Hand-over after the customer visit.

The customer makes small brushless motors and moulded toy parts for other toy firms. It now wants a finished toy that sells its own motor and battery pack: a radio-controlled foam quadcopter that looks like a twin-fin jet fighter. Plan for 50,000 a year.

**Given parts**
- Motor: size 1304, 6 g, 3,800 rpm per volt, 2.8 A at most, 19,900 rpm at full load. The bell is 16.2 mm across. The foot has four M2 holes on a 9 mm circle; the top has a 1.5 mm shaft and two M2 holes 5 mm apart.
- Pack: 7.4 V, 1,200 mAh, 55 x 39 x 15 mm, 56 g, give or take 1 mm each way. It has an XT30 plug and a three-way balance plug, and is charged outside the aircraft.
- Their 2.4 GHz hand controller.

**Targets**
- It fits a carton space of 430 x 300 x 100 mm, fully built.
- Flying mass is under 250 g, the limit for the lightest drone class.
- It hovers for 9 minutes on a charge, at about 40 W.
- It stands and rolls on its own wheels, and stays flyable after a 0.5 m flat drop on a hard floor.
- Fingers and furniture meet the airframe before a blade.
- One command stops all rotors, and so does a jammed rotor.
- The pack is reached only with a tool, and the fastener stays with the product (EN 62115).
- A parent can change rotors and wheels with a small screwdriver, without mixing them up.
- Lights tell nose from tail at dusk.
- A make-believe camera can be aimed by hand from 20 to 80 degrees below level.

Use is in dry rooms and calm gardens.

Factory cost should stay under 20 dollars with motors and pack, without the controller.

The customer has injection presses, a toolroom, turning, milling, stamping, sheet and wire forming, rubber moulding, printing and board assembly. Outside suppliers do foam, castings, extrusions, die cutting and catalogue hardware.

## Design

**What nine minutes allows**

The pack holds 8.9 Wh. Nine minutes at 40 W takes 6 Wh, which leaves a reserve. Hover power grows with mass to the power 1.5, so an aircraft that needs 40 W at 185 g needs 63 W at 250 g, and nine minutes would take 9.4 Wh. The legal limit is therefore too heavy for the flight time. I set the mass budget at 185 g.

At 185 g each rotor lifts 46 gf, or 0.45 N. With a 70 mm propeller the ideal power is 3.2 W a rotor, 12.7 W in all, so 40 W from the pack asks for about a third overall efficiency. That is believable at this size. A 55 mm propeller would need 70/55 as much, 51 W. A 90 mm one, with the same foam between and outside the openings, pushes the span to about 318 mm, and the carton allows 300. So 70 mm it is, with four blades.

The landing case I size for is three times the weight on one wheel: 5.4 N.

**Four holes in a fighter**

The usual X puts two rotors ahead and two behind. At the same 112 mm between neighbours, the front openings would break about 11 mm through the swept leading edge, and the rear ones would cut the fin roots. I turn the pattern into a plus with 79 mm arms: one rotor in the spine behind the canopy, one in each wing, one between the fins. The outline stays whole, with about 17 mm of foam outside each wing opening. Blade tips clear the foam by about 4 mm in the wings and at the rear, and by more at the front.

Front and rear turn anticlockwise, the wing rotors clockwise. Rotor speeds do all the steering. Moving rudders would add servos, linkages and cost for nothing that the four motors can't do.

**Foam that can't hold a screw**

A foam body alone would be lightest, but beads hold no thread, and 0.2 mm of crush under a 13.4 mm motor foot tilts the thrust by nearly a degree. So an inner frame carries motors, pack, board and main wheels, and the foam is skin and bumper. Carbon plates with spacers would be stiffer, but the cost aim rules them out against one ABS moulding.

The frame is a shallow tub with four channel arms, 8 mm wide and 6.8 mm deep, with 1.2 mm walls and a 1 mm floor. It parts at its rim, so channels and motor cups come out of a straight pull with 1 degree of draft. I estimate 86 gf (0.84 N) a rotor at full speed. Even at the tub wall, 46 mm from a wing motor, that is 39 N mm on a section modulus of about 24 mm³, under 2 MPa. Flight doesn't size the arms; crashes do. So the wing arms' walls run on as two ribs from arm to arm over the battery well, and two struts brace the rear cup.

The body is steam-moulded bead foam, parted along its widest line, with 1.5 degrees of draft in its pockets. Thick places are hollowed for mass, but the beams beside the front opening stay solid because they carry the nose. Four ABS retainers glued into the foam take frame screws. One more screw holds the nose cover and two hold the spine cover, so seven join foam and frame. One 1.7 x 5 mm thread-forming screw serves wherever the thread lies in plastic.

**Motors and current**

Each motor sits in its cup on two M2 screws, centred by its bearing tube. It gives 2.5 mN m an ampere less 0.2 A idle: 4.5 mN m at 2 A continuously, 6.5 at 2.8 A. Torque follows thrust, so 46 gf takes about 3.5 mN m. Four motors at 2.8 A draw 11.2 A, inside the XT30's 15 A.

One four-layer board on the frame's middle carries fuse, power switch, radio, sensors and four drivers. A jammed rotor pulls a common fault line, on which the controller stops all four; the radio stop does the same. The power button lies 0.5 mm below the spine cover's top, clear of a carrying thumb.

Three leads from each motor lie in its arm under a moulded lip and end in a plug at the board's edge. The lights' leads run in grooves in the foam, with 100 mm of slack a side, so they can be plugged in while the foam is held above the frame. Blue strips under the wings and a pink lamp in each exhaust show which way it points.

**The pack and its door**

The pack hangs under the middle, as far aft as the bay allows, to balance the nose. Four foam pads, 4 mm thick, hold it: two in a 2.6 mm gap at its front, two in a 2.7 mm gap above. They still touch a pack 1 mm undersize and still fit one 1 mm oversize. The plugs lie ahead of a bulkhead.

The cover has two hooks on one side and an M2 screw on the other. It is opened at every flight, so the screw runs in a brass insert. A clip on its shank lets it back out 3.2 mm, enough to leave the 3 mm thread but not the cover. Two foam bumpers, 8 mm thick, are glued under the cover beside its side walls.

**Wheels, nose and spares**

All three legs are one part, and so are the wheels. Legs snap into sockets; a screwdriver through a notch frees a main leg, and the nose leg comes free once its pod is off. Propellers come off with two screws. One moulded pip marks an anticlockwise propeller and its arm, two a clockwise one.

The make-believe camera is a head on two trunnions, held by a squeezed foam pad.

**Order of assembly**

Motors go into the frame, then the board and motor plugs. The foam gets its retainers, nose cover, lights, exhausts and fins. The lights are plugged in, and the foam is lowered and screwed from below. Spine cover, nose pod, legs, propellers and pack follow.

**Check**

The model doesn't yet have two things asked for below: the guards above and below the rotor openings, and a landing gear that rolls in grass.

- Carton: met, at 390 x 270 x 90 mm.
- Mass: an estimated 170 g, without the guards asked for below, the leads, the glue and the chips on the board. Beads as dense as 150 kg/m³ would make it 212 g, with 63 g of that in body and fins. So the foam order asks for 50 kg/m³ and caps the two together at 21 g. That leaves 80 g under the limit of 250; to be weighed with the guards on.
- Nine minutes at 40 W: to be tested. At 212 g the power would scale to 49 W, which misses 40 W, though nine minutes would then take 7.4 of the 8.9 Wh. The cap on the foam leaves 15 g for guards, leads, glue and chips within the budget of 185 g; lighter beads dent sooner. The first mouldings must show that they keep to the cap, and the hover must be timed with the guards on.
- Given motor, pack and plugs: met. The motor's own holes take its screws, and the well is 40.4 mm wide for a pack of 40 mm at most.
- Controller link: to be tested.
- Rolling on wheels: met on a smooth floor, missed in grass or on a thick rug, where it rests on the bumpers under the battery cover. The brief names gardens, so this stays open: either longer legs and larger wheels, for which the carton leaves 10 mm of height, on straps that bend further before they yield, since the bumpers would then land later, or the customer's word that smooth floors are enough.
- 0.5 m drop: to be tested, and my chief doubt. On the wheels alone I estimate that the root of a main-wheel strap reaches yield after a 0.16 m drop, with the body 9.5 mm down; from about 0.27 m the bay's belly, 12.3 mm up, would land too. So the two bumpers under the battery cover, 64 x 6 x 8 mm each, touch down after 4.3 mm. That gives them 5.2 mm to take the other 0.34 m of the fall, 0.62 J at 185 g. It asks for 119 N, some 0.15 MPa on the foam, which beads of 40 kg/m³ should bear. The sum has little to spare, so the straps may still whiten; if they do, the bumpers must be made wider. The bumpers leave 4.3 mm of ground clearance: enough for a smooth floor, not for a thick rug or a lawn.
- Airframe before blade: missed. The front rotor is sunk, the wing blades run about level with the skin at the rear of their openings, and the rear blades run about 5 mm above the deck beside them. A finger can also reach into any opening from above. Before release every opening needs a guard above and below, screwed to the frame or to retainers glued in the foam, that keeps a child's finger off the blades. It will cost weight, thrust and hover time. Still to be worked out are the gaps between its bars and their distance from the blades, its seats on the curved skin, and how much thrust it takes.
- Stop by command or jam: provided, to be tested.
- Pack behind a tool and a captive screw: met.
- Rotors and wheels changed by screwdriver: met. A wheel is changed together with its leg, and a rotor will come out once its upper guard is unscrewed. The pips show which propeller belongs where, but nothing keeps a wrong one off. That parents won't mix them up is therefore not shown: some must try it, and if they slip, each hand needs its own colour, repeated beside its openings.
- Lights: fitted; brightness to be tested.
- Camera: met, 15 to 90 degrees.
- Cost: not costed. Parts, moulding and assembly, guards included, must be added up against the 20 dollars before release. The single ABS frame, repeated legs and wheels, common screw and lack of servos serve it; the bumpers add a little to it, and the guards will add more.

One more weak spot: with foam of 150 kg/m³ I expect the centre of mass about 3.6 mm ahead of the rotors' middle. At 212 g the front rotor then lifts 58 gf, some 10 gf more than the rear one, and needs about 4.4 mN m. That is too near its continuous 4.5 to trust, and 10 g of guards would carry it past. The cap on the foam brings it down to about 3.8; how warm the front motor gets in a full hover is still to be measured.

design.py (build123d, millimetres) builds the pieces and their assembly, and ends with product, the parts list, where each made piece names the folder of its shop programs. Its other words: bodies: what moves as one, the first standing still; joins: how the copies of a body hold; joints: a tree, each at 0 in the pose drawn; holds_by: the pair that keeps a setting, or hand, or load; stops: copies that meet at the end of a range; rolls: how it runs on the floor; cables: drawn only; order: each copy with the way it comes from, and how far; show: about six seconds of the product at work; along: threaded on before the wire is fixed; yearly: how many are made in a year; spec: the ratings, loads, sizes and flows of such a product; turn: leaves its place by turning; drives: what moves each axis; balances: it walks, flies, swims or balances. Part 1 of 3:

FILE: design.py
"""Foam jet fighter quadcopter: four rotors in a plus, sunk in a bead-foam body on an ABS frame.

X runs aft and Z up; the origin lies on the floor under the middle of the rotors.
The body, the frame and their covers share that origin.
"""
import functools
import math
from bisect import bisect
from itertools import accumulate

from build123d import *


SIDES = (-1, 1)
LOW = (Align.CENTER, Align.CENTER, Align.MIN)
HIGH = (Align.CENTER, Align.CENTER, Align.MAX)
WALL, COVER_WALL, RIB, DRAFT, INSIDE_R = 1.2, 1, 0.8, 1, 0.4  # of all injection mouldings
SCREW_D, SCREW_L, PILOT_D, CLEAR_D, BOSS_D = 1.7, 5, 1.35, 2, 3.8  # one thread-forming screw for all plastics
PC_PILOT_D = 1.45  # its hole in PC, which cracks round a tighter one

RIB_PRESS, RIB_HIGH = 0.08, 0.14  # three crush ribs centre a bore on its shaft: interference on the diameter, and their height
SHUT_DRAFT = 3  # where the halves of a mould slide shut on each other

# Rotors
ARM = 79
ROTORS = {"front": (-ARM, 0), "left": (0, -ARM), "rear": (ARM, 0), "right": (0, ARM)}
SPIN = {"front": 1, "left": -1, "rear": 1, "right": -1}  # 1: anticlockwise from above
SEAT_Z = {"front": 31.3, "left": 28, "rear": 31.3, "right": 28}  # the motors' feet
BLADE_ANGLE = {"front": 20, "left": 50, "rear": -5, "right": 15}
OPENING_D = {"front": 78, "left": 75.2, "rear": 75.2, "right": 75.2}  # at their foot
OPENING_FOOT, FOAM_DRAFT = 15, 1.5  # the level from which the cores rise, and their draft
PROP_D, BLADES, HUB_D, HUB_H, HUB_FLOOR = 70, 4, 11, 4, 2
PIPS, PIP_D, PIP_H = {1: 1, -1: 2}, 1.1, 0.4  # for each spin: as many pips on the hub as on the arm that takes it
BLADE_EDGE, BLADE_BEVEL, BLADE_CAMBER = 0.8, 0.3, 0.3
# radius, width from above, rise from trailing to leading edge, height of the middle, thickness
BLADE = [(4.5, 4.4, 2.2, 2.1, 1.7), (7, 6, 3.5, 2.5, 1.55), (10, 8.4, 4.7, 2.9, 1.4), (15, 10.4, 5.2, 3.2, 1.3), (22, 10, 3.9, 3.3, 1.15),
         (29, 7.6, 2.2, 3.1, 1.05), (33, 5, 1.2, 2.9, 1), (PROP_D / 2, 2.2, 0.5, 2.8, 1)]

# Motor, size 1304: four M2 on a 9 mm circle below; above, the T-mount with a 1.5 mm shaft and two M2 at 5 mm
BELL_D, BELL_FOOT, BELL_TOP, MAGNET_D, STACK_D, STACK_FOOT, STACK_H = 16.2, 4.6, 11.2, 13, 12.6, 5, 4
FOOT_D, FOOT_H, TUBE_D, TUBE_DOWN, SHAFT_D, COLLAR_D, SHAFT_DOWN = 13.4, 3, 4, 2.6, 1.5, 2.8, 4.4
MOTOR_SCREW_D, MOTOR_SCREW_L, MOTOR_HEAD_D, MOTOR_CLEAR_D = 2, 4, 4, 2.2
MOTOR_PCD, MOTOR_HOLES, MOUNT_PCD, MOUNT_HOLES, MOUNT_D, MOUNT_Z = 9, (45, 135, 225, 315), 5, (45, 225), 8, 12.3
FOOT_SCREWS = MOTOR_HOLES[::2]  # two opposite holes take screws; the bearing tube centres the motor
LEAD_TAB_R, LEAD_Z, MOTOR_LEAD_D = 8, 1.3, 1.2

# Foam body. The chine is its widest line, where the mould parts: (x, z)
CHINE = [(-232, 32.3), (-216, 32.6), (-186, 36.4), (-4, 36.4), (57, 38.8), (80, 34.5), (95, 33.2), (160, 30.6)]
BELLY_Z = 26.4
# x, half width, bottom, top
FUSELAGE = [(-231.5, 0.8, 31.6, 33), (-230.5, 2.6, 29.8, 34.8), (-228, 4.4, 28, 36.5), (-224, 6, 26.8, 38.2), (-218, 8, 25.6, 40.4),
            (-208, 11, 24.2, 43.5), (-195, 14.5, 23, 47.5), (-186, 16.5, 22.5, 50), (-170, 18.8, 22.3, 53.5), (-150, 19.5, 22.3, 56.5),
            (-125, 18.5, 22.5, 58.5), (-100, 17.5, 23, 59)]
FUSELAGE_FULL = (0.55, 0.44)  # above and below the chine: 0.55 is an ellipse, 1 nearly square
NOSE_RING, CHIN_LINES = -217.5, (-197, -191)
CANOPY_FOOT, CANOPY_FRAMES = 42, (-179.5, -156.5)
# x, half width, top
CANOPY = [(-198, 3, 44.5), (-194, 6, 47.6), (-188, 8.5, 52.3), (-180, 10.8, 57.2), (-172, 12.4, 61.6), (-164, 13.4, 64.3), (-156, 13.8, 65.6),
          (-149, 13.8, 66), (-140, 13.6, 65.4), (-130, 13.2, 63.8), (-120, 12.6, 62.3), (-108, 12, 60.5)]
LINE_W, LINE_DEPTH = 1.2, 0.5  # moulded panel lines
INTAKE_LINES, SHOULDER_LINES, NACELLE_LINE = (-148, -133, -126.5), (-112.5, -76), 128.5  # x
TRUNK_HALF, TRUNK_R, TRUNK_SEAM_X, TAIL_X = 55, 2.5, -110, 134
# side view of the intakes and the engine trunk; aft of the shoulders its top lies inside the deck
TRUNK = [(-151, 43), (-128, 27.6), (-104, BELLY_Z), (TAIL_X - 1.3, BELLY_Z), (TAIL_X - 1, 30), (85, 33), (60, 38), (-62, 38),
         (-92, 49), (-110, 48.3), (-130, 47.4), (-150.8, 46.2)]
SHOULDER_FOOT = 35.6
# x, inner y, outer y, top
SHOULDER = [(-134, 53, 58, 38.5), (-132.5, 50.5, 60.5, 42.3), (-127, 47, 63, 46), (-111, 40, 66, 49.2), (-97, 28, 67.5, 51.5),
            (-76, 23, 68, 53.2), (-55, 24, 68, 52.4), (-40, 32, 66, 51), (-30, 41, 63, 48.6), (-24, 47, 58, 44)]
# x, half width, bottom, top
DECK = [(-68, 58, 35, 50.6), (-40, 60, 35, 50.4), (0, 64, 35, 48.8), (28, 69, 34.8, 46.2), (45, 71.5, 32, 44.5), (60, 72, 30.5, 43),
        (79, 72, 29.5, 41.2), (120, 71, 27.8, 36.7), (TAIL_X, 70, 27.6, 35.2)]
EDGE = 3  # thickness of the trailing edges
# y, leading edge, trailing edge, rise above and drop below the chine
WING = [(45, -97, 53, 10, 4), (66, -86, 53.5, 11.4, 4.6), (79, -72, 54, 11, 4.4), (104, -45, 55, 9.2, 4), (118, -30, 56, 6.6, 3.6),
        (128, -19, 56.6, 3.9, 2.8), (133, -12, 57, 1.8, 1.8), (135, -5, 57, 0.8, 1.1)]
TAILPLANE = [(31, 108, 135.2, 1.6, 1.6), (52, 97, 141, 1.6, 1.6), (70, 92, 145, 1.7, 1.7), (76, 98, 146.3, 1.7, 1.6), (104, 127, 152.6, 1.3, 1.3),
             (110, 135, 154, 1, 1)]
# panel lines of the wing: the aileron with the three lines inside it, and a hatch outside the opening
WING_LINES = [[(24.5, 114.5), (45.5, 114.5), (46.5, 125.5), (27.5, 125.5), (24.5, 114.5)], [(34, 114.5), (34, 120)], [(41, 120), (41, 125.5)], [(26, 120), (46, 120)],
              [(-5, 121.5), (7, 121.5), (12, 125.5), (0, 125.5), (-5, 121.5)]]
BLISTER_AT, BLISTER_SIZE = (-42, 92, 34), (12, 5, 3)
NOZZLE_Y, NOZZLE_Z, NOZZLE_X = 18, 30.5, TAIL_X + 0.3
NACELLE = [(110, 2), (117, 6), (121.5, 10.4), (126, 12), (NOZZLE_X, 12)]  # x, radius
FOAM_GAP = 0.3  # round the frame
POCKET_HALF, POCKET_X, POCKET_Z = 34, (-33.5, 22, 33.5), (42.6, 41)  # room for the board, with a lower rear step
POCKET_VAULT = (-4, 44)  # ahead of this x, where the deck is thick, its roof is higher
COCKPIT = [(-184, 11.2, 46.2), (-176, 12.1, 50.3), (-166, 12.3, 55.8), (-158, 12.3, 59.4), (-148, 12.7, 60.4), (-136, 13, 59.2), (-123.8, 12.8, 57.3)]  # x, half width, top
# outline and roof: the intake's mouth and its throat, pockets in the wing root and over the strap, and the air way to the board; the beams beside the front opening stay solid
HOLLOWS = [([(-145.6, 25.3), (-119, 25.3), (-119, 49.5), (-145.6, 49.5)], 41.4),
           ([(-124, 25.5), (-117, 25.5), (-108.5, 35.5), (-101, 40.5), (-93, 44), (-93, 49.3), (-124, 49.3)], 42.6),
           ([(-74.5, 60.3), (-41, 60.3), (-44.5, 72), (-44.5, 84), (-49, 84), (-74.5, 62)], 41),
           ([(-63, 60.5), (-41.3, 60.5), (-44.7, 72), (-44.7, 76), (-63, 62)], 42.6),
           ([(26.5, 28), (33, 28), (42.5, 45), (36.5, 45)], 39.3),
           ([(-34.6, 12), (-12, 12), (-12, 34), (-29, 43), (-39, 38.6), (-47.3, 38.6), (-52.7, 45), (-52.7, 49.3), (-65, 49.3), (-65, 43.8), (-54, 38.6), (-44.8, 30.8), (-38, 21)], 44)]
GROOVE_W, GROOVE_R, GROOVE_START, GROOVE_Z, LEAD_WAY_Z = 3.4, 45.5, 137, 32.3, 35.5  # ways for the leads

# Fins, drawn upright about the line where they leave the deck
FIN_Y, FIN_Z, FIN_CANT, FIN_T, FIN_EDGE_R, FIN_CORNER_R = 61.5, 40, 12, 5, 1.6, 2.5
FIN = [(75, -3.5), (128.6, -8), (134.8, 50.8), (111.3, 50.8), (75, 2.6)]
FIN_TAB, FIN_TAB_R = [(83, -9.3), (121, -11.7)], 1.8  # its lower corners: it is glued through the whole deck
FIN_LINES = [[(79, 1.7), (112, 44.5)], [(110, 46.3), (132, 46.3)], [(84, 1.3), (92.5, 11), (98, 7.5), (93.5, 0.5)], [(79, 1.7), (116, -1.4)],
             [(94, 15.5), (106.5, 32.5), (110.5, 30), (100.5, 11.5), (98, 12.8)], [(112, 33), (109, 35.5), (114, 42.5)]]

# Exhausts
EXHAUST = [(12, 0), (10.3, 12), (7.4, 23.5)]  # radius, length
SPIGOT_L, SPIGOT_D, GLUE_GAP = 5, (21.6, 20.4), 0.05
FLUTES, FLUTE_START, FLUTE_W, FLUTE_DEPTH = 14, 4, (0.9, 1.5), 0.3
BAFFLE_Z, LAMP_Z, LAMP_D = 21.3, 18.2, 3  # holder for a 3 mm LED

# Frame: a shallow tub with four channel arms
FRAME_Z, RIM_Z = BELLY_Z - WALL, 32
CORNER_R, ROOT_R = WALL / 2, COVER_WALL / 2  # inside corners: where walls meet, and at the roots of ribs and bosses
FLOOR_Z, ROOF_Z = FRAME_Z + COVER_WALL, RIM_Z - COVER_WALL  # inside the troughs, and inside the battery well
BAY_X, BAY_HALF, BAY_Z, BAY_R, BAY_CHAMFER = (-32.2, 40.4), 24.5, 12.3, 2.7, 1.8
TUB_HALF, WELL_HALF, CHANNEL_W, CUP_D, CUP_EDGE_R = 33, 20.25, 8, 17.4, 0.6
TUB = [(BAY_X[0], -TUB_HALF), (34, -TUB_HALF), (BAY_X[1], -23), (BAY_X[1], 23), (34, TUB_HALF), (BAY_X[0], TUB_HALF)]
TROUGH = [(BAY_X[0], WELL_HALF), (BAY_X[1], WELL_HALF), *TUB[3:]]
# the wing arms' walls run on as ribs, across the troughs and over the well, at these x: clear of the pins under the board
CROSS_RIBS, CROSS_RIB_Z, CREST_END = (-10.5, 5.6), 36.2, 48  # their crests run out along the arms
TROUGH_Y = (WELL_HALF + COVER_WALL, TUB_HALF - COVER_WALL)  # between these the ribs slant
STRUT = [(BAY_X[1] - WALL / 2, WELL_HALF + 0.4), (ARM - 4, 5.9)]  # two struts carry the rear cup on the well's side walls
LUG = [(BAY_X[0], 24), (-18, 24), (-40, 54.6), (-52, 54.6), (-52, 50)]
STRAP, STRAP_Z = [(24, 26), (34, 26), (45.9, 47.5), (56, 47.5), (56, 63), (45.8, 63)], BELLY_Z
GEAR_RIB = [(32, TROUGH_Y[0]), (34.7, 30)]  # its front face: each strap's rear wall runs on across the trough, and carries a landing into the well's side
# retainers that are glued in the foam and take the frame's screws, at the lugs and beside the legs
RETAINERS = [(x, s * y) for x, y in ((-43, 48), (50.5, 53)) for s in SIDES]
RETAINER_D, RETAINER_H, RETAINER_Z, HEAD_ROOM_D = 8, 6, 29.2, 3.9
RETAINER_WALL, RETAINER_FLAT = 1.1, 0.8  # the flat keeps the gate's stub off the foam
LIP_R, LIP_SIZE = 57.5, 3.4  # lips that keep the motor leads in the channels
TONGUE_X, TONGUE_SCREW_X = (-119.3, -125.6), -122.4
TOWER_X, TOWER_D, TOWER_Z = 20, 6.6, 41.9  # towers under the spine cover
HOOK_X, HOOK_W, HOOK_TOE, HOOK_PLAY, COVER_SCREW = (-17, 20), 8, 2, 0.25, (13, 28)
INSERT_D, INSERT_L = 3, 3  # brass M2 insert for the battery cover, which is opened at every flight
# captive M2 screw: a clip, DIN 6799, in a groove of its shank runs in the ear's well, so that the thread can leave the insert but not the cover
SHANK_L, CLIP_SEAT_D, CLIP_SEAT_W, CLIP_D, CLIP_T, CLIP_GAP, EAR_BORE = 5, 1.5, 0.45, 4, 0.4, 1.3, 4.8
EAR_Z, CLIP_Z, COVER_SWING = FRAME_Z - SHANK_L, FRAME_Z - 0.1 - CLIP_SEAT_W, 4
ROOF_WINDOW, ROOF_WINDOW_R = (10, 35, 9, 16.5), 2.5  # two lighten the well's roof, and let the pack's warmth out
LEAD_CROSSING = (37.2, 27.2, RIM_Z + 0.7)  # the lamps' leads pass over the rim, which carries the main legs, in a way of the foam

# Landing gear
NOSE_WHEEL_X, MAIN_WHEEL_X, TRACK = -132.5, 51, 132
WHEEL_D, WHEEL_RIM_D, WHEEL_HUB_D, WHEEL_W, SPOKES, SPOKE_W = 16, 13, 6.5, 3, 3, 3
WHEELS = {"nose": (NOSE_WHEEL_X, 0, WHEEL_D / 2), "left": (MAIN_WHEEL_X, -TRACK / 2, WHEEL_D / 2), "right": (MAIN_WHEEL_X, TRACK / 2, WHEEL_D / 2)}
SPOKE_ANGLE = {"nose": 175, "left": 90, "right": 60}
AXLE_D, AXLE_L, AXLE_PLAY, AXLE_PRESS, KNURL_D, KNURL_L = 2, 7, 0.2, 0.02, 2.07, 1.7  # knurled pin
SOCKET_Z, SOCKET_SIZE = 17, (11.2, 9)
FORK_W, FORK_END, FORK_T, FORK_GAP, FORK_GROOVE_W = 8.2, 7.3, 8, 3.5, 2.4
TENON_X, TENON_W, TENON_L, TENON_PLAY, TENON_DRAFT = (-3.8, 1.2), 5.8, 7.2, 0.12, 0.6  # a sliding fit
CRUSH_D, CRUSH_L, CRUSH = 0.5, 2.5, 0.02  # three short ribs in the socket take up its play
PRONG_X, PRONG_W, PRONG_PLAY, BARB = (2.3, 3.3), 3.4, 0.15, 0.65  # it snaps over the socket's roof

# Nose cover, pod and dummy camera
NOSE_COVER_X, NOSE_COVER_TOP, NOSE_RECESS_HALF = (-186, -119.5), SHOULDER_FOOT, 19.8
POD_TOP, POD_FLOOR, POD_HALF, POD_HEEL, POD_TAIL, POD_BEVEL = 27.4, 17.3, 10.7, -139.6, -130, 0.6
PIVOT, CHEEK_R = (-165.5, 0, 19), 7
FAIRING_X, FAIRING_HALF, FAIRING_Z = (-155.5, -140.5), 7, 14.7
POD_SCREWS = [(-152, 0), (-144, 0)]  # up through the fairing
CHIN_WINDOWS = [(-159, -140.5, 3.6, 8.8), (-138.5, -128, -3, 3)]  # in the nose cover, where the pod closes it
BARREL_D, BARREL_L, CAMERA_TILT, CAMERA_RANGE = 10.4, 11.6, 17, (-2, 73)
DRUM_D, DRUM_HALF, TRUNNION_D, TRUNNION_L, PIVOT_PLAY = 10.8, 7.6, 3, 1.5, 0.2
LENS_D, LENS_SEAT = 8.2, 2.2
GATE_FLAT = 0.5  # on the lens

# Spine cover and power button
SPINE, SPINE_HALF = [(-31, 50.8), (1, 49.3), (33, 46.3)], 7.5  # its top: x, z
WINDOW_X, WINDOW_HALF = (-26, 27), 4.4
CAP_D, CAP_PLAY, CAP_H = 6, 0.8, 4
SWITCH_SIZE, SWITCH_BODY_H, SWITCH_H, STEM_D, SWITCH_TRAVEL = 6, 3.6, 10, 3.5, 0.25  # 6 x 6 tact switch; its cap lies 0.5 under the cover's top

# Board, plugs, battery, pads and lights
BOARD_SIZE, BOARD_T, BOARD_Z, BOARD_R, TOWER_HOLE_D = (62, 48), 0.8, 36.8, 2, 7.6
BOARD_TOP = BOARD_Z + BOARD_T
BOARD_SCREWS = [(a * 28, b * 21) for a in SIDES for b in SIDES]
MOTOR_SOCKETS = {"front": (-17, -1), "left": (-2, -1), "rear": (10, 1), "right": (-5, 1)}  # x, and the edge
LIGHT_SOCKET_X, BAROMETER, AERIAL = 20.6, (-28, -6.5), (24, -12.5)
INLET, INLET_PITCH, INLET_HOLE, POWER_LEAD_D = (-27.7, 7), 4.8, 1.6, 1.8  # the battery socket's leads are soldered through the board
INLET_WINDOW = (-29.3, -23.4, -0.5, 12)  # the socket passes down through the well's roof
EH = {"wide": 10, "deep": 8.2, "high": 4.2, "grip": 4.5, "out": 2, "pitch": 2.5}  # JST EH, three ways
SH = {"wide": 6, "deep": 4.25, "high": 2.9, "grip": 3, "out": 2, "pitch": 1}  # JST SH, four ways
XT30 = {"wide": 10.2, "thick": 5.2, "socket": 10.7, "grip": 5.5, "out": 4, "cups": 2.9, "pitch": 5, "pin": 2}  # Amass XT30
XH = {"wide": 9.8, "long": 7.5, "high": 4.1, "pitch": 2.5}  # JST XH, three ways: the balance plug of every 2S charger
PLUG_PRESS = 0.06
BATTERY = (55, 39, 15)  # two cells 703850 with wrap and protection board; the well and its pads take 1 mm more or less each way, or 10% of swelling
BATTERY_X = BAY_X[1] - WALL - 0.2 - BATTERY[0] / 2
BATTERY_PAD, CAMERA_PAD, BAROMETER_PAD, PAD_R = (11, 14, 4), (6, 14, 4.2), (6, 6, 3), 1
BUMPER, BUMPER_AT = (64, 6, 8), (4.1, 19.2)  # under the battery cover, beside its side walls: they land before the straps yield
# the bulkhead takes the pack's front face on two pads, and leaves a way for its leads; ahead of it lie the plugs
BULKHEAD_X, BULKHEAD_Z, BULKHEAD_WAY, END_PAD_AT = BATTERY_X - BATTERY[0] / 2 - 2.6, 15.5, 3.2, (11, 21.8)  # the pads: y, z
GATE_POST, GATE_POST_D = (BULKHEAD_X - 1.4, WELL_HALF - 0.4), 2.6  # in the bulkhead's corner: the melt enters the frame at its end
BULKHEAD_DRAFT, ROOF_PAD_X = 0.55, (-6, 30)  # two more pads press the pack on the cover
PLUGS_X, PLUGS_Z, BALANCE_Y = -25.5, BAY_Z + COVER_WALL + XT30["thick"] / 2, -2
BAROMETER_SEAT_Z = BOARD_TOP + 2.9  # a foam boss squeezes the pad on the barometer by a third
STRIP, STRIP_X, STRIP_Y, STRIP_Z = (6, 40, 2.4), 44.5, 108, 36.8
TAPE = (24, 10, 0.2)


# ---------------------------------------------------------------- drafted and lofted bodies

def rectangle(x0, x1, y0, y1):
    return [(x0, y0), (x1, y0), (x1, y1), (x0, y1)]


def centred(x, y, long, wide):
    return rectangle(x - long / 2, x + long / 2, y - wide / 2, y + wide / 2)


def band(line, wide):
    """The outline of a wall along a line that runs toward +X; wide is measured along Y."""
    return [(x, y - wide / 2) for x, y in line] + [(x, y + wide / 2) for x, y in line[::-1]]


def both(shape):
    """A shape and its mirror image on the other side."""
    return [shape, shape.mirror(Plane.XZ)]


def drafted(outline, z0, z1, grow=0, draft=DRAFT, r=0, end_r=0):
    """A prism on an anticlockwise outline at z0, grown all round, that narrows toward z1; r rounds its corners and end_r its far edges."""
    with BuildPart() as prism:
        with BuildSketch(Plane.XY.offset(z0)) as plan:
            Polygon(*outline, align=None)
            if grow:
                offset(amount=grow, kind=Kind.INTERSECTION)
            if r:
                fillet(plan.vertices(), r)
        extrude(amount=abs(z1 - z0), taper=draft)
        if end_r:
            fillet(prism.edges().group_by(Axis.Z)[-1], end_r)
    return prism.part if z1 > z0 else prism.part.mirror(Plane.XY.offset(z0))


def post(x, y, d, z0, z1, draft=DRAFT, end_r=0):
    """A round boss or core, d across at z0, that narrows toward z1; end_r rounds its far edge."""
    high, at = abs(z1 - z0), Plane((x, y, z0), z_dir=(0, 0, z1 - z0))
    pin = Solid.make_cone(d / 2, d / 2 - high * math.tan(math.radians(draft)), high, at) if draft else Solid.make_cylinder(d / 2, high, at)
    return pin.fillet(end_r, pin.edges().sort_by(Axis(at.origin, at.z_dir))[-1:]) if end_r else pin


def blended(base, shapes, r, keep=lambda edge: True):
    """The shapes joined to a base, with a radius in the inside corners where they meet it."""
    joined = base.fuse(*shapes).solid()
    return joined.fillet(r, new_edges(base, *shapes, combined=joined).filter_by(keep))


def flank(half, z0, z1, draft=DRAFT):
    """One drafted side of a rib or boss that stands on the level z0, from a foot inside that floor to its end at z1."""
    foot = half + ROOT_R + 0.1
    return [(foot, z0 - math.copysign(ROOT_R, z1 - z0)), (foot, z0), (half, z0), (half - abs(z1 - z0) * math.tan(math.radians(draft)), z1)]


def boss(x, y, d, z0, z1):
    """A post with a rounded root."""
    with BuildPart() as pin:
        with BuildSketch(Plane.XZ) as section:
            Polygon((0, z0 - ROOT_R), *flank(d / 2, z0, z1), (0, z1), align=None)
            fillet(section.vertices().group_by(Axis.Y)[1].sort_by(Axis.X)[0], ROOT_R)
        revolve()
    return pin.part.translate((x, y, 0))


def on_circle(d, angles):
    return [(d / 2 * math.cos(a), d / 2 * math.sin(a)) for a in map(math.radians, angles)]


def ribbed_bore(d):
    """A bore whose three crush ribs centre it on a shaft of that diameter."""
    crest = (d - RIB_PRESS) / 2
    with BuildSketch() as bore:
        Circle(crest + RIB_HIGH)
        with PolarLocations(crest + 2 * RIB_HIGH, 3):
            Circle(2 * RIB_HIGH, mode=Mode.SUBTRACT)
    return bore.sketch


def height(line, x):
    """Height at x of a line through points that run aft."""
    k = min(max(bisect([p[0] for p in line], x), 1), len(line) - 1)
    (x0, z0), (x1, z1) = line[k - 1], line[k]
    return z0 + (z1 - z0) * (x - x0) / (x1 - x0)


def chine(x):
    """Height of the body's widest line at x."""
    return height(CHINE, x)


def even(rows, count):
    """Rows at even steps, on curves that pass through the given ones and never overshoot them."""
    steps = [math.hypot(b[0] - a[0], max(abs(v - u) for u, v in zip(a[1:], b[1:]))) for a, b in zip(rows, rows[1:])]
    rates = [[(v - u) / h for u, v in zip(a, b)] for a, b, h in zip(rows, rows[1:], steps)]
    slopes = [rates[0], *([2 * p * q / (p + q) if p * q > 0 else 0 for p, q in zip(a, b)] for a, b in zip(rates, rates[1:])), rates[-1]]
    ends, out = [0, *accumulate(steps)], []
    for i in range(count):
        s = i * ends[-1] / (count - 1)
        k = min(bisect(ends, s), len(steps)) - 1
        t, h = (s - ends[k]) / steps[k], steps[k]
        out.append([(1 + 2 * t) * (1 - t) ** 2 * a + t * (1 - t) ** 2 * h * p + t * t * (3 - 2 * t) * b + t * t * (t - 1) * h * q
                    for a, b, p, q in zip(rows[k], rows[k + 1], slopes[k], slopes[k + 1])])
    return out


def lofted(rows, section, count=24):
    return Solid.make_loft([section(*row) for row in even(rows, count)])


def oval(x, y0, y1, z0, z1, mid, full):
    """A section across X, widest at height mid, with draft both ways from there; z0 = mid gives a flat underside."""
    y, half, edges = (y0 + y1) / 2, (y1 - y0) / 2, []
    for high, k in zip((z1 - mid, z0 - mid), full):
        if high == 0:
            edges.append(Edge.make_line((x, y1, mid), (x, y0, mid)))
            continue
        lean = min(math.tan(math.radians(2 * DRAFT)) * abs(high), half / 4) * k
        poles = [(half, 0), (half - lean, k * high), (k * (half - lean), high), (0, high)]
        quarter = [[sum(math.comb(3, i) * (j / 6) ** i * (1 - j / 6) ** (3 - i) * p[c] for i, p in enumerate(poles)) for c in (0, 1)] for j in range(7)]
        points = [(x, y + u, mid + v) for u, v in quarter] + [(x, y - u, mid + v) for u, v in quarter[-2::-1]]
        edges.append(Edge.make_spline(points, [(0, -lean / 2, way * k * high / 2) for way in (1, -1)], parameters=list(range(13)), scale=False))
    return Wire(edges)


def fuselage_section(x, half, z0, z1, inset=0):
    return oval(x, inset - half, half - inset, z0 + inset, z1 - inset, chine(x), FUSELAGE_FULL)


def canopy_section(x, half, top, inset=0):
    return oval(x, inset - half, half - inset, CANOPY_FOOT, top - inset, CANOPY_FOOT, (0.6, 0))


def cockpit_section(x, half, top):
    return oval(x, -half, half, NOSE_COVER_TOP - 1, top, NOSE_COVER_TOP - 1, (0.28, 0))


def shoulder_section(x, y0, y1, top, inset=0):
    return oval(x, y0 + inset, y1 - inset, SHOULDER_FOOT, top - inset, SHOULDER_FOOT, (0.78, 0))


def deck_section(x, half, z0, z1):
    return oval(x, -half, half, z0, z1, chine(x), (0.97, 0.97))


def foil(y, nose, tail, rise, drop):
    """A wing section about the chine, with a round nose and a blunt trailing edge."""
    edges = []
    for way, thick in ((1, rise), (-1, drop)):
        points = []
        for t in ((k / 12) ** 2 for k in range(13)):
            x = nose + t * (tail - nose)
            points.append((x, y, chine(x) + way * (thick * 2.16 * t ** 0.4 * (1 - t) * (1 + t / 4) + EDGE / 2 * t ** 0.5)))
        edges.append(Edge.make_spline(points, parameters=list(range(13))))
    return Wire([*edges, Edge.make_line(edges[0] @ 1, edges[1] @ 1)])


def ring_line(rows, section, x, z0, z1):
    """The tool that sinks a panel line round a lofted body at x, between two heights."""
    fine = even(rows, 1000)
    waist = [section(x + dx, *min(fine, key=lambda row: abs(row[0] - x - dx))[1:], inset)
             for dx, inset in ((-LINE_W, -LINE_DEPTH), (0, LINE_DEPTH), (LINE_W, -LINE_DEPTH))]
    return Solid.make_box(1.6 * LINE_W, 160, z1 - z0, Plane((x - 0.8 * LINE_W, -80, z0))) - Solid.make_loft(waist, ruled=True)


def stroke(points, wide):
    """A line of that width through the points, with round ends."""
    with BuildSketch() as line:
        for a, b in zip(points, points[1:]):
            SlotCenterPoint(((a[0] + b[0]) / 2, (a[1] + b[1]) / 2), b, wide)
    return line.sketch


# ---------------------------------------------------------------- foam

@functools.cache
def fuselage():
    return lofted(FUSELAGE, fuselage_section, 48)


def trunk():
    """Intakes and engine trunk: the side view, cut to the drafted front view."""
    with BuildPart() as block:
        with BuildSketch(Plane.XZ):
            Polygon(*TRUNK, align=None)
            with Locations(*[(x, height(TRUNK[:-5:-1], x) + LINE_W / 2 - LINE_DEPTH) for x in INTAKE_LINES]):
                Circle(LINE_W / 2, mode=Mode.SUBTRACT)
        extrude(amount=TRUNK_HALF + 1, both=True)
        with BuildSketch(Plane.YZ) as front:
            Polygon((0, BELLY_Z - 0.1), (TRUNK_HALF - 0.5, BELLY_Z - 0.1), (TRUNK_HALF, chine(TRUNK_SEAM_X)), (TRUNK_HALF - 1, 55), (0, 55), align=None)
            fillet(front.vertices().group_by(Axis.Y)[0].sort_by(Axis.X)[-1], TRUNK_R)
            mirror(about=Plane.YZ)
        extrude(amount=200, both=True, mode=Mode.INTERSECT)
        add(both(post(TRUNK_SEAM_X, TRUNK_HALF, 2 * LINE_W, BELLY_Z - 1, SHOULDER_FOOT - 0.3, 3)), mode=Mode.SUBTRACT)
    return block.part


def wing():
    panel = lofted(WING, foil, 20)
    with BuildPart() as line:
        with BuildSketch(Plane.XY.offset(chine(WING_LINES[0][1][0]) + 0.2)):
            add([stroke(points, LINE_W) for points in WING_LINES])
        extrude(amount=12)
    return panel - (line.part - panel.translate((0, 0, -LINE_DEPTH)))


def nacelle():
    """The end of an engine, with the spigot for its exhaust."""
    with BuildPart() as barrel:
        with BuildSketch():
            with BuildLine():
                Spline(*NACELLE[:-1], tangents=[(1, 0.5), (1, 0)])
                r = NACELLE[-1][1]
                ring = [(NACELLE_LINE - LINE_W / 2, r), (NACELLE_LINE, r - LINE_DEPTH), (NACELLE_LINE + LINE_W / 2, r)]
                Polyline(NACELLE[-2], *ring, NACELLE[-1], (NOZZLE_X, SPIGOT_D[0] / 2 - GLUE_GAP), (NOZZLE_X + SPIGOT_L, SPIGOT_D[1] / 2 - GLUE_GAP),
                         (NOZZLE_X + SPIGOT_L, 0), (NACELLE[0][0], 0), NACELLE[0])
            make_face()
        revolve(axis=Axis.X)
    return barrel.part.rotate(Axis.X, 90).translate((0, NOZZLE_Y, NOZZLE_Z))


def blister():
    long, wide, deep = BLISTER_SIZE
    with BuildPart() as pad:
        with BuildSketch(Plane(BLISTER_AT).offset(2)):
            SlotOverall(long + 2, wide + 2)
        extrude(amount=-deep - 2, taper=15)
        fillet(pad.edges().group_by(Axis.Z)[0], 1.5)
    return pad.part


@functools.cache
def skin():
    """The foam's whole outside, before its openings and pockets."""
    nose = fuselage().cut(ring_line(FUSELAGE, fuselage_section, NOSE_RING, 15, 60), *[ring_line(FUSELAGE, fuselage_section, x, 15, 27) for x in CHIN_LINES])
    canopy = lofted(CANOPY, canopy_section).cut(*[ring_line(CANOPY, canopy_section, x, CANOPY_FOOT + 2, 70) for x in CANOPY_FRAMES])
    shoulder = lofted(SHOULDER, shoulder_section, 30).cut(*[ring_line(SHOULDER, shoulder_section, x, 45, 60) for x in SHOULDER_LINES])
    gear_pad = drafted(centred(MAIN_WHEEL_X, TRACK / 2 - 4, SOCKET_SIZE[0] + 2, SOCKET_SIZE[1] + 9.4), chine(MAIN_WHEEL_X) - 0.8, RIM_Z, draft=4, r=2)
    with BuildPart() as foam:
        add(nose)
        add(canopy)
        add(trunk())
        add(both(shoulder))
        add(lofted(DECK, deck_section))
        add(both(wing()))
        add(both(lofted(TAILPLANE, foil, 16)))
        add(both(nacelle()))
        add(both(blister()))
        add(both(gear_pad))
    return foam.part


def spine_plate(thick, grow=0):
    """What lies on the curved seat of the spine cover, to that thickness."""
    seat = [(x, z - WALL) for x, z in SPINE]
    with BuildPart() as plate:
        with BuildSketch(Plane.XZ):
            with BuildLine():
                lower = ThreePointArc(*seat)
                upper = ThreePointArc(*[(x, z + thick) for x, z in seat])
                Line(lower @ 0, upper @ 0)
                Line(lower @ 1, upper @ 1)
            make_face()
        extrude(amount=2 * SPINE_HALF, both=True)
        plan = rectangle(SPINE[0][0] + 0.5, SPINE[-1][0] - 0.5, -SPINE_HALF, SPINE_HALF)
        add(drafted(plan, seat[0][1] + thick + 1, seat[-1][1] - 1, grow=grow, draft=DRAFT if grow else 0, r=4 + grow), mode=Mode.INTERSECT)
    return plate.part


def on_right_fin(shape):
    return Pos(0, FIN_Y, FIN_Z) * shape.rotate(Axis.X, -FIN_CANT)


def mortise_end(end, z, side=-1):
    """The x of the slot's front (0) or rear (1) end at a height of the fin: it opens toward the side that its blade comes from."""
    x = FIN_TAB[end][0]
    return x + SIDES[end] * (FOAM_GAP + side * (z - height(FIN[:2], x)) * math.tan(math.radians(SHUT_DRAFT)))


def fin_seats():
    """The seats of the right fin's shoulders, before and behind its tab; their inner walls stand up for the mould."""
    (x0, z0), (x1, z1), cant = FIN[0], FIN[1], math.radians(FIN_CANT)
    ends = []
    for x, z, out in ((x0 - 0.2, z0, -0.5), (x1 + 0.7, z1 - 0.06, 1.3)):
        inner, outer = -FIN_T / 2 - FIN_EDGE_R * math.tan(cant) * 0.8, FIN_T / 2 + GLUE_GAP
        ends.append(Wire.make_polygon([(x, inner, z), (x, outer, z), (x + out, outer, z + 12), (x + out, inner - 12 * math.tan(cant + math.radians(FOAM_DRAFT)), z + 12)]))
    with BuildPart() as tab:
        with BuildSketch(Plane.XZ):
            Polygon(*[(mortise_end(end, z), z) for end, z in ((0, -20), (1, -20), (1, 20), (0, 20))], align=None)
        extrude(amount=20, both=True)
    return [on_right_fin(seat) for seat in (Solid.make_loft(ends, ruled=True) - tab.part).solids()]


def fin_mortise(side):
    """The slot through the deck for the right fin's tab: a blade from above forms its outer wall (1), and one from below its inner wall (-1)."""
    half, lean = FIN_T / 2 + GLUE_GAP, math.tan(math.radians(FIN_CANT + SHUT_DRAFT))
    ends = []
    for end, (low, high) in enumerate(((FIN_TAB[0][1] - 1.8, 1.8), (FIN_TAB[1][1] - 1.4, -2))):
        shut = lean * (high - low) / 2
        ends.append(Wire.make_polygon([(mortise_end(end, z, side), y, z) for y, z in ((shut, low), (side * half, low), (side * half, high), (-shut, high))]))
    return on_right_fin(Solid.make_loft(ends, ruled=True))


@functools.cache
def upper_cores():
    """What the upper half of the mould forms in the foam: rotor openings, spine seat and window, seats and slots for the fins."""
    openings = [post(x, y, OPENING_D[name], OPENING_FOOT, 72, -SHUT_DRAFT) for name, (x, y) in ROTORS.items()]
    window = drafted(rectangle(*WINDOW_X, -WINDOW_HALF, WINDOW_HALF), 52, POCKET_Z[1] - 1, grow=0.5, draft=SHUT_DRAFT, r=3)
    return [*openings, spine_plate(5, 2 * FOAM_GAP) + window, *both(fin_mortise(1).fuse(*fin_seats()))]


def tail_groove():
    """The way of an exhaust lamp's leads: from the board's room over the frame's rim, round the rear opening and through the nacelle."""
    with BuildPart() as groove:
        with BuildSketch(Plane.XY.offset(OPENING_FOOT)):
            SlotArc(CenterArc(ROTORS["rear"], GROOVE_R, GROOVE_START, 30 - GROOVE_START, mode=Mode.PRIVATE), GROOVE_W)
        extrude(amount=GROOVE_Z - OPENING_FOOT, taper=FOAM_DRAFT)
    turn_x = ARM + GROOVE_R * math.cos(math.radians(30))
    bend = drafted([(turn_x - 3, 24), (turn_x + 0.5, NOZZLE_Y - 1.7), (turn_x + 7, NOZZLE_Y - 1.7), (turn_x + 7, NOZZLE_Y + 1.7), (turn_x + 0.5, 25.5)], OPENING_FOOT, GROOVE_Z, draft=FOAM_DRAFT)
    run = drafted(rectangle(turn_x + 3, NOZZLE_X + SPIGOT_L + 1, NOZZLE_Y - GROOVE_W / 2, NOZZLE_Y + GROOVE_W / 2), OPENING_FOOT, GROOVE_Z, draft=FOAM_DRAFT)
    (x, y, z), (u, v) = LEAD_CROSSING, on_circle(2 * GROOVE_R, [GROOVE_START])[0]
    inlet = drafted([(x - 5, y - 4.5), (ARM + u + 0.4, v - 2.4), (ARM + u + 0.6, v + 0.8), (x - 5, y + 1.8)], OPENING_FOOT, z + 1, draft=FOAM_DRAFT)
    return groove.part + bend + run + inlet


@functools.cache
def lower_cores():
    """What the lower half of the mould forms in the foam: seats for frame, retainers, nose cover and strips, the board's room, hollows, ways for leads."""
    def recess(outline, roof, grow=0, r=0):
        return drafted(outline, OPENING_FOOT, roof, grow + (roof - OPENING_FOOT) * math.tan(math.radians(FOAM_DRAFT)), FOAM_DRAFT, r)

    half = CHANNEL_W / 2
    with BuildPart() as cores:
        add(recess(TUB, RIM_Z, FOAM_GAP))
        add(recess(rectangle(-half, half, -ARM + 30, ARM - 30), LEAD_WAY_Z, FOAM_GAP))
        add(both(recess([*LUG[:2], (LUG[2][0], TRUNK_HALF + 1), (LUG[3][0], TRUNK_HALF + 1), (LUG[4][0], 49), (LUG[4][0] - 4, 49), (LUG[4][0], 40)], RIM_Z, FOAM_GAP)))
        add(both(recess(STRAP, RIM_Z, FOAM_GAP)))
        add(both(recess([(STRUT[0][0], 10), (STRUT[1][0], 0), *band(STRUT, WALL)[2:]], RIM_Z, FOAM_GAP)))
        add(both(recess(centred(MAIN_WHEEL_X, TRACK / 2, *SOCKET_SIZE), RIM_Z, FOAM_GAP)))
        add(recess(rectangle(*POCKET_X[:2], -POCKET_HALF, POCKET_HALF), POCKET_Z[0], r=4))
        add(recess(rectangle(POCKET_X[0] + 0.5, POCKET_VAULT[0], 0.5 - POCKET_HALF, POCKET_HALF - 0.5), POCKET_VAULT[1], r=4))
        add(drafted(centred(*BAROMETER, *BAROMETER_PAD[:2]), POCKET_VAULT[1], BAROMETER_SEAT_Z, 0.6, FOAM_DRAFT, 1), mode=Mode.SUBTRACT)
        add(recess(rectangle(0, POCKET_X[2], 0.5 - POCKET_HALF, POCKET_HALF - 0.5), POCKET_Z[1], r=4))
        add(recess(rectangle(-ARM + 30, -30, -9, 9), LEAD_WAY_Z))
        add(recess(rectangle(30, ARM - 30, -17, 17), LEAD_WAY_Z))
        add(recess(rectangle(NOSE_COVER_X[0], -ARM - 30, -NOSE_RECESS_HALF, NOSE_RECESS_HALF), NOSE_COVER_TOP))
        add(lofted(COCKPIT, cockpit_section, 12) & drafted(rectangle(COCKPIT[0][0] + 0.5, COCKPIT[-1][0] - 2, -20, 20), NOSE_COVER_TOP - 1, 65, draft=FOAM_DRAFT))
        for outline, roof in HOLLOWS:
            add(both(recess(outline, roof, r=1.5)))
        add([post(x, y, RETAINER_D + 2 * GLUE_GAP + 2 * math.tan(math.radians(FOAM_DRAFT)), RIM_Z - 1, RIM_Z + RETAINER_H + FOAM_GAP, FOAM_DRAFT) for x, y in RETAINERS])
        add(both(tail_groove()))
        add(both(recess([(27, 30), (30, 30), (STRIP_X + 1.5, 66), (STRIP_X - 1.5, 66)], STRIP_Z)))
        add(both(recess(rectangle(STRIP_X - 1.4, STRIP_X + 1.4, 65, STRIP_Y), STRIP_Z)))
        add(both(recess(centred(STRIP_X, STRIP_Y, *STRIP[:2]), STRIP_Z, FOAM_GAP)))
    return [*cores.part.solids(), *both(fin_mortise(-1))]


def make_body():
    with BuildPart() as body:
        add(skin())
        add(upper_cores(), mode=Mode.SUBTRACT)
        add(lower_cores(), mode=Mode.SUBTRACT)
    return body.part


def make_fin():
    with BuildPart() as fin:
        with BuildSketch(Plane.XZ) as side:
            roots = [(x, height(FIN[:2], x)) for x, _ in FIN_TAB]
            Polygon(FIN[0], roots[0], *FIN_TAB, roots[1], *FIN[1:], align=None)
            for corners, r in ((FIN, FIN_CORNER_R), (FIN_TAB, FIN_TAB_R), (roots, FOAM_GAP)):
                fillet(side.vertices().filter_by(lambda v: any(math.dist((v.X, v.Y), p) < 0.01 for p in corners)), r)
        extrude(amount=FIN_T / 2, both=True)
        fillet(fin.faces().filter_by(Axis.Y).edges(), FIN_EDGE_R)
        for s in SIDES:
            with BuildSketch(Plane.XZ.offset(s * FIN_T / 2)):
                add([stroke(line, LINE_W) for line in FIN_LINES])
            extrude(amount=-s * LINE_DEPTH, mode=Mode.SUBTRACT)
    return fin.part


def pad(size):
    with BuildPart() as sheet:
        with BuildSketch():
            RectangleRounded(*size[:2], PAD_R)
        extrude(amount=size[2])
    return sheet.part


def make_battery_pad():
    return pad(BATTERY_PAD)


def make_bumper():
    return pad(BUMPER)


def make_camera_pad():
    return pad(CAMERA_PAD)


def make_barometer_pad():
    return pad(BAROMETER_PAD)


def make_lead_tape():
    with BuildPart() as tape:
        Box(*TAPE, align=HIGH)
    return tape.part


# ---------------------------------------------------------------- frame and covers

def motor_place(name):
    """A motor's foot; its leads, along its own X, point to the middle."""
    x, y = ROTORS[name]
    return Location((x, y, SEAT_Z[name]), (0, 0, math.degrees(math.atan2(-y, -x))))


def motor_screws(name):
    return [motor_place(name) * Pos(x, y, -WALL) for x, y in on_circle(MOTOR_PCD, FOOT_SCREWS)]


def lip_centre(name, shift=0):
    """The middle of an arm's lip, which stands out from one wall of the channel."""
    u, v = (c / ARM for c in ROTORS[name])
    across = CHANNEL_W / 2 - WALL - LIP_SIZE / 2 + shift
    return u * LIP_R - v * across, v * LIP_R + u * across


def tenon_pocket(x, y):
    """The room for a leg's tenon, with a way through the roof for its prong; two ribs stay between them."""
    top, back, half = SOCKET_Z + TENON_L, x + PRONG_X[1] + PRONG_PLAY, TENON_W / 2
    with BuildPart() as pocket:
        add(drafted(rectangle(x + TENON_X[0], x + TENON_X[1], y - half, y + half), SOCKET_Z, top, draft=TENON_DRAFT, r=ROOT_R))
        add(drafted(rectangle(x + TENON_X[1] + 1, back, y - half, y + half), SOCKET_Z, top, draft=TENON_DRAFT, r=ROOT_R))
        add(drafted(rectangle(x + TENON_X[1] - 0.2, back, y - PRONG_W / 2 - 0.3, y + PRONG_W / 2 + 0.3), SOCKET_Z, top + WALL, draft=TENON_DRAFT))
        # crush ribs at the far end, on the front wall and on each side, with a lead-in
        sunk = CRUSH_D / 2 - TENON_PLAY / 2 - CRUSH - (TENON_L - CRUSH_L / 2) * math.tan(math.radians(TENON_DRAFT))
        ribs = [(x + TENON_X[0] - sunk, y), *[(x + TENON_X[1] - 1, y + s * (half + sunk)) for s in SIDES]]
        add([post(a, b, CRUSH_D + 0.04, top, top - CRUSH_L) for a, b in ribs], mode=Mode.SUBTRACT)
        add([Solid.make_cone(CRUSH_D / 2 - 0.03, 0.05, 0.8, Plane((a, b, top - CRUSH_L), z_dir=(0, 0, -1))) for a, b in ribs], mode=Mode.SUBTRACT)
    return pocket.part


def rib_x(x, y):
    """Where the cross rib that stands at x on the well's roof lies at y, on its slant to the wing arm's wall."""
    return height(list(zip(TROUGH_Y, (x, math.copysign(CHANNEL_W / 2 - WALL / 2, x)))), y)


def trough_bays():
    """The right trough's four bays: before, between and behind the cross ribs, and in the corner behind the gear rib; the second runs on into the arm."""
    def face(k, side, *ys):
        return [(rib_x(CROSS_RIBS[k], y) + side * WALL / 2, y) for y in ys]

    (inner, outer), front, rear = TROUGH_Y, BAY_X[0] + COVER_WALL, BAY_X[1] - COVER_WALL
    foot, head = GEAR_RIB
    corner = [(foot[0] + WALL, inner), (rear, inner), (rear, TUB[3][1] - 0.3), (head[0] + WALL - 0.4, head[1] - WALL)]
    return [[(front, inner), *face(0, -1, inner, outer), (front, outer)], [*face(1, -1, inner, outer + 3), *face(0, 1, outer + 3, inner)],
            [foot, head, (TUB[4][0] - 0.55, outer), *face(1, 1, outer, inner)], corner]


def frame_rooms(wall=WALL):
    """The frame's hollows that open upward, inside walls of that thickness; a thinner wall leaves the ribs out."""
    def room(outline, z, grow=0):
        return drafted(outline, RIM_Z, z, grow, r=CORNER_R + 0.2, end_r=CORNER_R)

    half, thin = CHANNEL_W / 2 - wall, wall * COVER_WALL / WALL
    floor = FRAME_Z + thin
    with BuildPart() as rooms:
        add([side for bay in trough_bays() for side in both(room(bay, floor))] if wall == WALL else both(room(TROUGH, floor, -thin)))
        add(both(room(LUG, floor, -thin)))
        add(both(room(STRAP, STRAP_Z + wall, -wall)))
        add(both(room(centred(MAIN_WHEEL_X, TRACK / 2, *SOCKET_SIZE), SOCKET_Z + TENON_L + wall, -wall)))
        add(both(room(rectangle(-half, half, TUB_HALF - 5, ARM), floor)))
        add(room(rectangle(TONGUE_X[0] + wall, BAY_X[0] + WALL - wall, -half, half), floor))
        add(room(rectangle(BAY_X[1] - WALL + wall, ARM, -half, half), floor))
        for name, (x, y) in ROTORS.items():
            add(post(x, y, CUP_D - 2 * (WALL - wall), FRAME_Z, SEAT_Z[name] - WALL + wall), mode=Mode.SUBTRACT)
            add(post(x, y, CUP_D - 2 * wall, RIM_Z, SEAT_Z[name] - WALL + wall, end_r=ROOT_R))
    return rooms.part


def frame_hollows():
    """The frame's hollows that open downward: the battery well, the towers, the coring of the board's bosses, the windows that form the lips, the retainers' screw wells."""
    well = drafted(rectangle(BAY_X[0] + WALL, BAY_X[1] - WALL, -WELL_HALF, WELL_HALF), FRAME_Z, ROOF_Z, draft=0.6, r=1, end_r=CORNER_R)
    towers = [post(s * TOWER_X, 0, TOWER_D - 2 * WALL, ROOF_Z, TOWER_Z - WALL) for s in SIDES]
    coring = [post(x, y, BOSS_D - 1.6, FRAME_Z, ROOF_Z - 0.5) for x, y in BOARD_SCREWS]
    windows = [drafted(centred(*lip_centre(name), LIP_SIZE + 0.6, LIP_SIZE + 0.6), FRAME_Z, RIM_Z - WALL, draft=SHUT_DRAFT, r=ROOT_R) for name in ROTORS]
    heads = [post(x, y, HEAD_ROOM_D, FRAME_Z, RETAINER_Z - WALL) for x, y in RETAINERS]
    return [well.fuse(*coring), *towers, *windows, *heads]


def roots(x, y0, y1, z0, way, draft=DRAFT):
    """The two rounded roots of a wall along Y that stands (1) or hangs (-1) on the level z0; they stop just short of its ends."""
    with BuildPart() as wall:
        with BuildSketch(Plane.XZ.offset(0.1 - y1)) as section:
            side = flank(WALL / 2, z0, z0 + way * 2 * ROOT_R, draft)
            Polygon(*[(x + u, z) for u, z in side], *[(x - u, z) for u, z in side[::-1]], align=None)
            fillet(section.vertices().filter_by(lambda v: math.isclose(v.Y, z0)).sort_by(Axis.X)[1:3], ROOT_R)
        extrude(amount=y1 - y0 - 0.2)
    return wall.part


def cross_rib(x):
    """One wall of the wing arms, carried on from arm to arm above the rim: it rises toward the root, slants across each trough, and stands on the well's roof."""
    inner, outer = TROUGH_Y
    half_line = [(inner, x), (outer, rib_x(x, outer)), (CREST_END, rib_x(x, outer))]
    line = [*[(-y, u) for y, u in half_line[::-1]], *half_line]
    with BuildPart() as rib:
        add(Solid.make_loft([Wire.make_polygon([(u, y, z) for y, u in band(line, 2 * half)]) for half, z in flank(WALL / 2, RIM_Z, CROSS_RIB_Z + 1)[2:]], ruled=True))
        with BuildSketch(Plane.YZ):
            Polygon((-CREST_END, RIM_Z), (CREST_END, RIM_Z), (inner + 2.5, CROSS_RIB_Z), (-inner - 2.5, CROSS_RIB_Z), align=None)
        extrude(amount=20, both=True, mode=Mode.INTERSECT)
        add(roots(x, -inner, inner, RIM_Z, 1))
    return rib.part


def board_boss(x, y):
    """It stands in the well's side wall, with one root on the trough's floor and one on the roof."""
    d, inner = BOSS_D + 0.4, TROUGH_Y[0]
    on_roof = boss(x, y, d - 0.25, RIM_Z, RIM_Z + 2 * ROOT_R)
    return boss(x, y, d, FLOOR_Z, BOARD_Z) + (on_roof & drafted(rectangle(*BAY_X, -inner, inner), RIM_Z, BOARD_Z))

def bulkhead():
    """The right half of the wall before the pack, with a gusset under the well's side."""
    front, side = BULKHEAD_X - WALL, WELL_HALF + COVER_WALL - 0.15
    with BuildPart() as corner:
        add(drafted(rectangle(front, BULKHEAD_X, BULKHEAD_WAY, side), ROOF_Z, BULKHEAD_Z, draft=BULKHEAD_DRAFT))
        add(drafted(rectangle(front - 7, BULKHEAD_X - 0.3, WELL_HALF - 0.25, side), ROOF_Z, BULKHEAD_Z, draft=BULKHEAD_DRAFT))
    gate_post = post(*GATE_POST, GATE_POST_D, ROOF_Z, BULKHEAD_Z, BULKHEAD_DRAFT)
    with BuildPart() as wall:
        add(blended(corner.part, [gate_post], CORNER_R, lambda edge: edge.length > 10 and edge.center().Y < side - 0.5))
        with BuildSketch(Plane.XZ):
            Polygon((front, BULKHEAD_Z), (BULKHEAD_X + 1, BULKHEAD_Z), (BULKHEAD_X + 1, ROOF_Z), (front - 6, ROOF_Z), (front - 6, FRAME_Z), align=None)
        extrude(amount=TUB_HALF, both=True, mode=Mode.INTERSECT)
        add(gate_post)
        add(roots(BULKHEAD_X - WALL / 2, BULKHEAD_WAY, side - 0.4, ROOF_Z, -1, BULKHEAD_DRAFT))
    return wall.part


def motor_arm(reach=ARM, struts=False):
    """An arm along +X that runs to reach, with its cup; the radii between them end above the cup's rounded edge."""
    def bars(z):
        channel = drafted(rectangle(-BAY_X[0] - 2, reach, -CHANNEL_W / 2, CHANNEL_W / 2), RIM_Z, z)
        return [channel, *(both(drafted(band(STRUT, WALL + 0.1), RIM_Z, z, draft=0.6)) if struts else [])]

    above_edge = FRAME_Z + CUP_EDGE_R + 0.1
    with BuildPart() as arm:
        add(post(ARM, 0, CUP_D, RIM_Z, FRAME_Z, end_r=CUP_EDGE_R))
        add(bars(FRAME_Z))
        add(blended(post(ARM, 0, CUP_D, RIM_Z, above_edge), bars(above_edge), CORNER_R))
    return arm.part


def frame_outside():
    """Tub, arms with their motor cups, struts, lugs, straps and leg sockets, before they are hollowed."""
    half = CHANNEL_W / 2
    limbs = [motor_arm(-TONGUE_X[0]).rotate(Axis.Z, 180), motor_arm(struts=True), *both(motor_arm().rotate(Axis.Z, 90)), *both(drafted(LUG, RIM_Z, FRAME_Z, r=1.5))]
    sockets = both(drafted(centred(MAIN_WHEEL_X, TRACK / 2, *SOCKET_SIZE), RIM_Z, SOCKET_Z, draft=1.5, r=1))
    tongue = drafted(rectangle(TONGUE_X[1], TONGUE_X[0] + 2, 0.5 - half, half - 0.5), BELLY_Z, FRAME_Z, r=1)
    outside = blended(drafted(TUB, RIM_Z, FRAME_Z, r=2), limbs, CORNER_R)
    outside = blended(outside, both(drafted(STRAP, RIM_Z, STRAP_Z)), CORNER_R)
    outside = blended(outside, sockets, CORNER_R, lambda edge: edge.center().Z < STRAP_Z + 0.1)
    return blended(outside, [tongue], ROOT_R, lambda edge: edge.center().Z > BELLY_Z - 0.1)


def pips(places, z):
    return [post(x, y, PIP_D, z, z + PIP_H, 15) for x, y in places]


def make_frame():
    with BuildPart() as frame:
        add(frame_outside())
        add(frame_rooms(), mode=Mode.SUBTRACT)
        # ribs, bosses, towers, and lips with the pips of their propellers
        add([cross_rib(x) for x in CROSS_RIBS])
        add([board_boss(x, y) for x, y in BOARD_SCREWS])
        add(boss(*COVER_SCREW, INSERT_D + 2.6, FLOOR_Z, FRAME_Z + INSERT_L + 1))
        add([boss(s * TOWER_X, 0, TOWER_D, RIM_Z, TOWER_Z) for s in SIDES])
        add([boss(x, y, HEAD_ROOM_D + 2 * COVER_WALL, FLOOR_Z if x < 0 else STRAP_Z + WALL, RETAINER_Z) for x, y in RETAINERS])
        add(boss(0, 0, 2 * WALL, RIM_Z, BOARD_Z))  # it backs the power switch
        stay_x, stay_y = INLET_WINDOW[0] - WALL / 2 - 0.1, (INLET[1] - 3.5, INLET[1] + 3.5)  # it takes a pull on the battery leads
        add(drafted(rectangle(stay_x - WALL / 2, stay_x + WALL / 2, *stay_y), RIM_Z, BOARD_Z) + roots(stay_x, *stay_y, RIM_Z, 1))
        for name in ROTORS:
            (x, y), count = lip_centre(name, 0.3), PIPS[SPIN[name]]
            add(drafted(centred(x, y, LIP_SIZE - 0.4, LIP_SIZE - 0.4), RIM_Z - WALL, RIM_Z))
            add(pips([(x, y + (PIP_D + 0.4) * (k - (count - 1) / 2)) for k in range(count)], RIM_Z))
        add(frame_hollows(), mode=Mode.SUBTRACT)
        add(both(tenon_pocket(MAIN_WHEEL_X, TRACK / 2)), mode=Mode.SUBTRACT)
        add(both(bulkhead()))
        # motor seats: a recess for the screw heads, and holes for the bearing tube and the screws
        for name, (x, y) in ROTORS.items():
            add(post(x, y, CUP_D - 2 * WALL - 0.2, FRAME_Z, SEAT_Z[name] - WALL, end_r=CORNER_R), mode=Mode.SUBTRACT)
            with Locations(motor_place(name)):
                Cylinder(TUBE_D / 2 + 0.1, WALL, align=HIGH, mode=Mode.SUBTRACT)
            with Locations(*motor_screws(name)):
                Cylinder(MOTOR_CLEAR_D / 2, WALL, align=LOW, mode=Mode.SUBTRACT)
        # screw holes
        add([post(x, y, PILOT_D, BOARD_Z, BOARD_Z - SCREW_L, 0) for x, y in BOARD_SCREWS], mode=Mode.SUBTRACT)
        add(post(*COVER_SCREW, INSERT_D, FRAME_Z, FRAME_Z + INSERT_L + 1, 0), mode=Mode.SUBTRACT)
        add([post(s * TOWER_X, 0, CLEAR_D, TOWER_Z, TOWER_Z - WALL, 0) for s in SIDES], mode=Mode.SUBTRACT)
        add([post(x, y, CLEAR_D, RETAINER_Z, RETAINER_Z - WALL, 0) for x, y in RETAINERS], mode=Mode.SUBTRACT)
        add(post(TONGUE_SCREW_X, 0, CLEAR_D, FRAME_Z, BELLY_Z, 0), mode=Mode.SUBTRACT)
        # slots for the battery cover's hooks, the way for the battery socket, the roof's windows, notches to release the legs
        for x in HOOK_X:
            add(drafted(rectangle(x - HOOK_W / 2 - 0.3, x + HOOK_W / 2 + 0.3, -BAY_HALF - 0.1, -WELL_HALF - COVER_WALL - 0.05), FRAME_Z, FLOOR_Z + CORNER_R, draft=0), mode=Mode.SUBTRACT)
        add(drafted(rectangle(*INLET_WINDOW), ROOF_Z, RIM_Z + ROOT_R, draft=0, r=0.5), mode=Mode.SUBTRACT)
        add(both(drafted(rectangle(*ROOF_WINDOW), ROOF_Z, RIM_Z, draft=SHUT_DRAFT, r=ROOF_WINDOW_R)), mode=Mode.SUBTRACT)
        add(both(release_notch()), mode=Mode.SUBTRACT)
    return frame.part


def make_retainer():
    """A cup for the glue, over a boss that stands on the frame; z = 0 is the frame's rim."""
    def cup(wall, z0, z1, draft):
        flat = rectangle(-RETAINER_D, RETAINER_D / 2 - RETAINER_FLAT - wall, -RETAINER_D, RETAINER_D)
        return post(0, 0, RETAINER_D - 2 * wall, z0, z1, draft) & drafted(flat, z0, z1, draft=draft)

    with BuildPart() as retainer:
        add(cup(0, 0, RETAINER_H, FOAM_DRAFT))
        add(cup(RETAINER_WALL, RETAINER_H, WALL + 0.2, DRAFT), mode=Mode.SUBTRACT)
        corners = retainer.edges(Select.LAST).filter_by(lambda edge: edge.center().Z < RETAINER_H - 0.1)
        fillet(corners.filter_by(lambda edge: edge.center().X > 0 or edge.center().Z < WALL + 0.3), INSIDE_R)  # along the flat, and round the floor
        add(post(0, 0, BOSS_D + 0.2, 0, RETAINER_Z - RIM_Z))
        Hole(PILOT_D / 2)
    return retainer.part


def release_notch():
    """Through the back of a leg's socket: a screwdriver pushes the barb off its ledge."""
    return drafted(centred(MAIN_WHEEL_X + SOCKET_SIZE[0] / 2, TRACK / 2, 4, PRONG_W + 0.4), RIM_Z, SOCKET_Z + TENON_L + WALL, draft=SHUT_DRAFT)


def ear(wall):
    """The ear for the cover's screw or, inside a wall, its well, which opens into the bay for the clip."""
    (x, y), half = COVER_SCREW, EAR_BORE / 2 + COVER_WALL - wall
    return drafted(rectangle(x - half, x + half, BAY_HALF - 6, y + half), FRAME_Z, EAR_Z + wall * WALL / COVER_WALL, r=half - 0.3)


def battery_cover_room(wall=COVER_WALL):
    return drafted(rectangle(*BAY_X, -BAY_HALF, BAY_HALF), FRAME_Z, BAY_Z + wall, -wall, r=BAY_R - wall + 0.3, end_r=BAY_R - wall) + ear(wall)
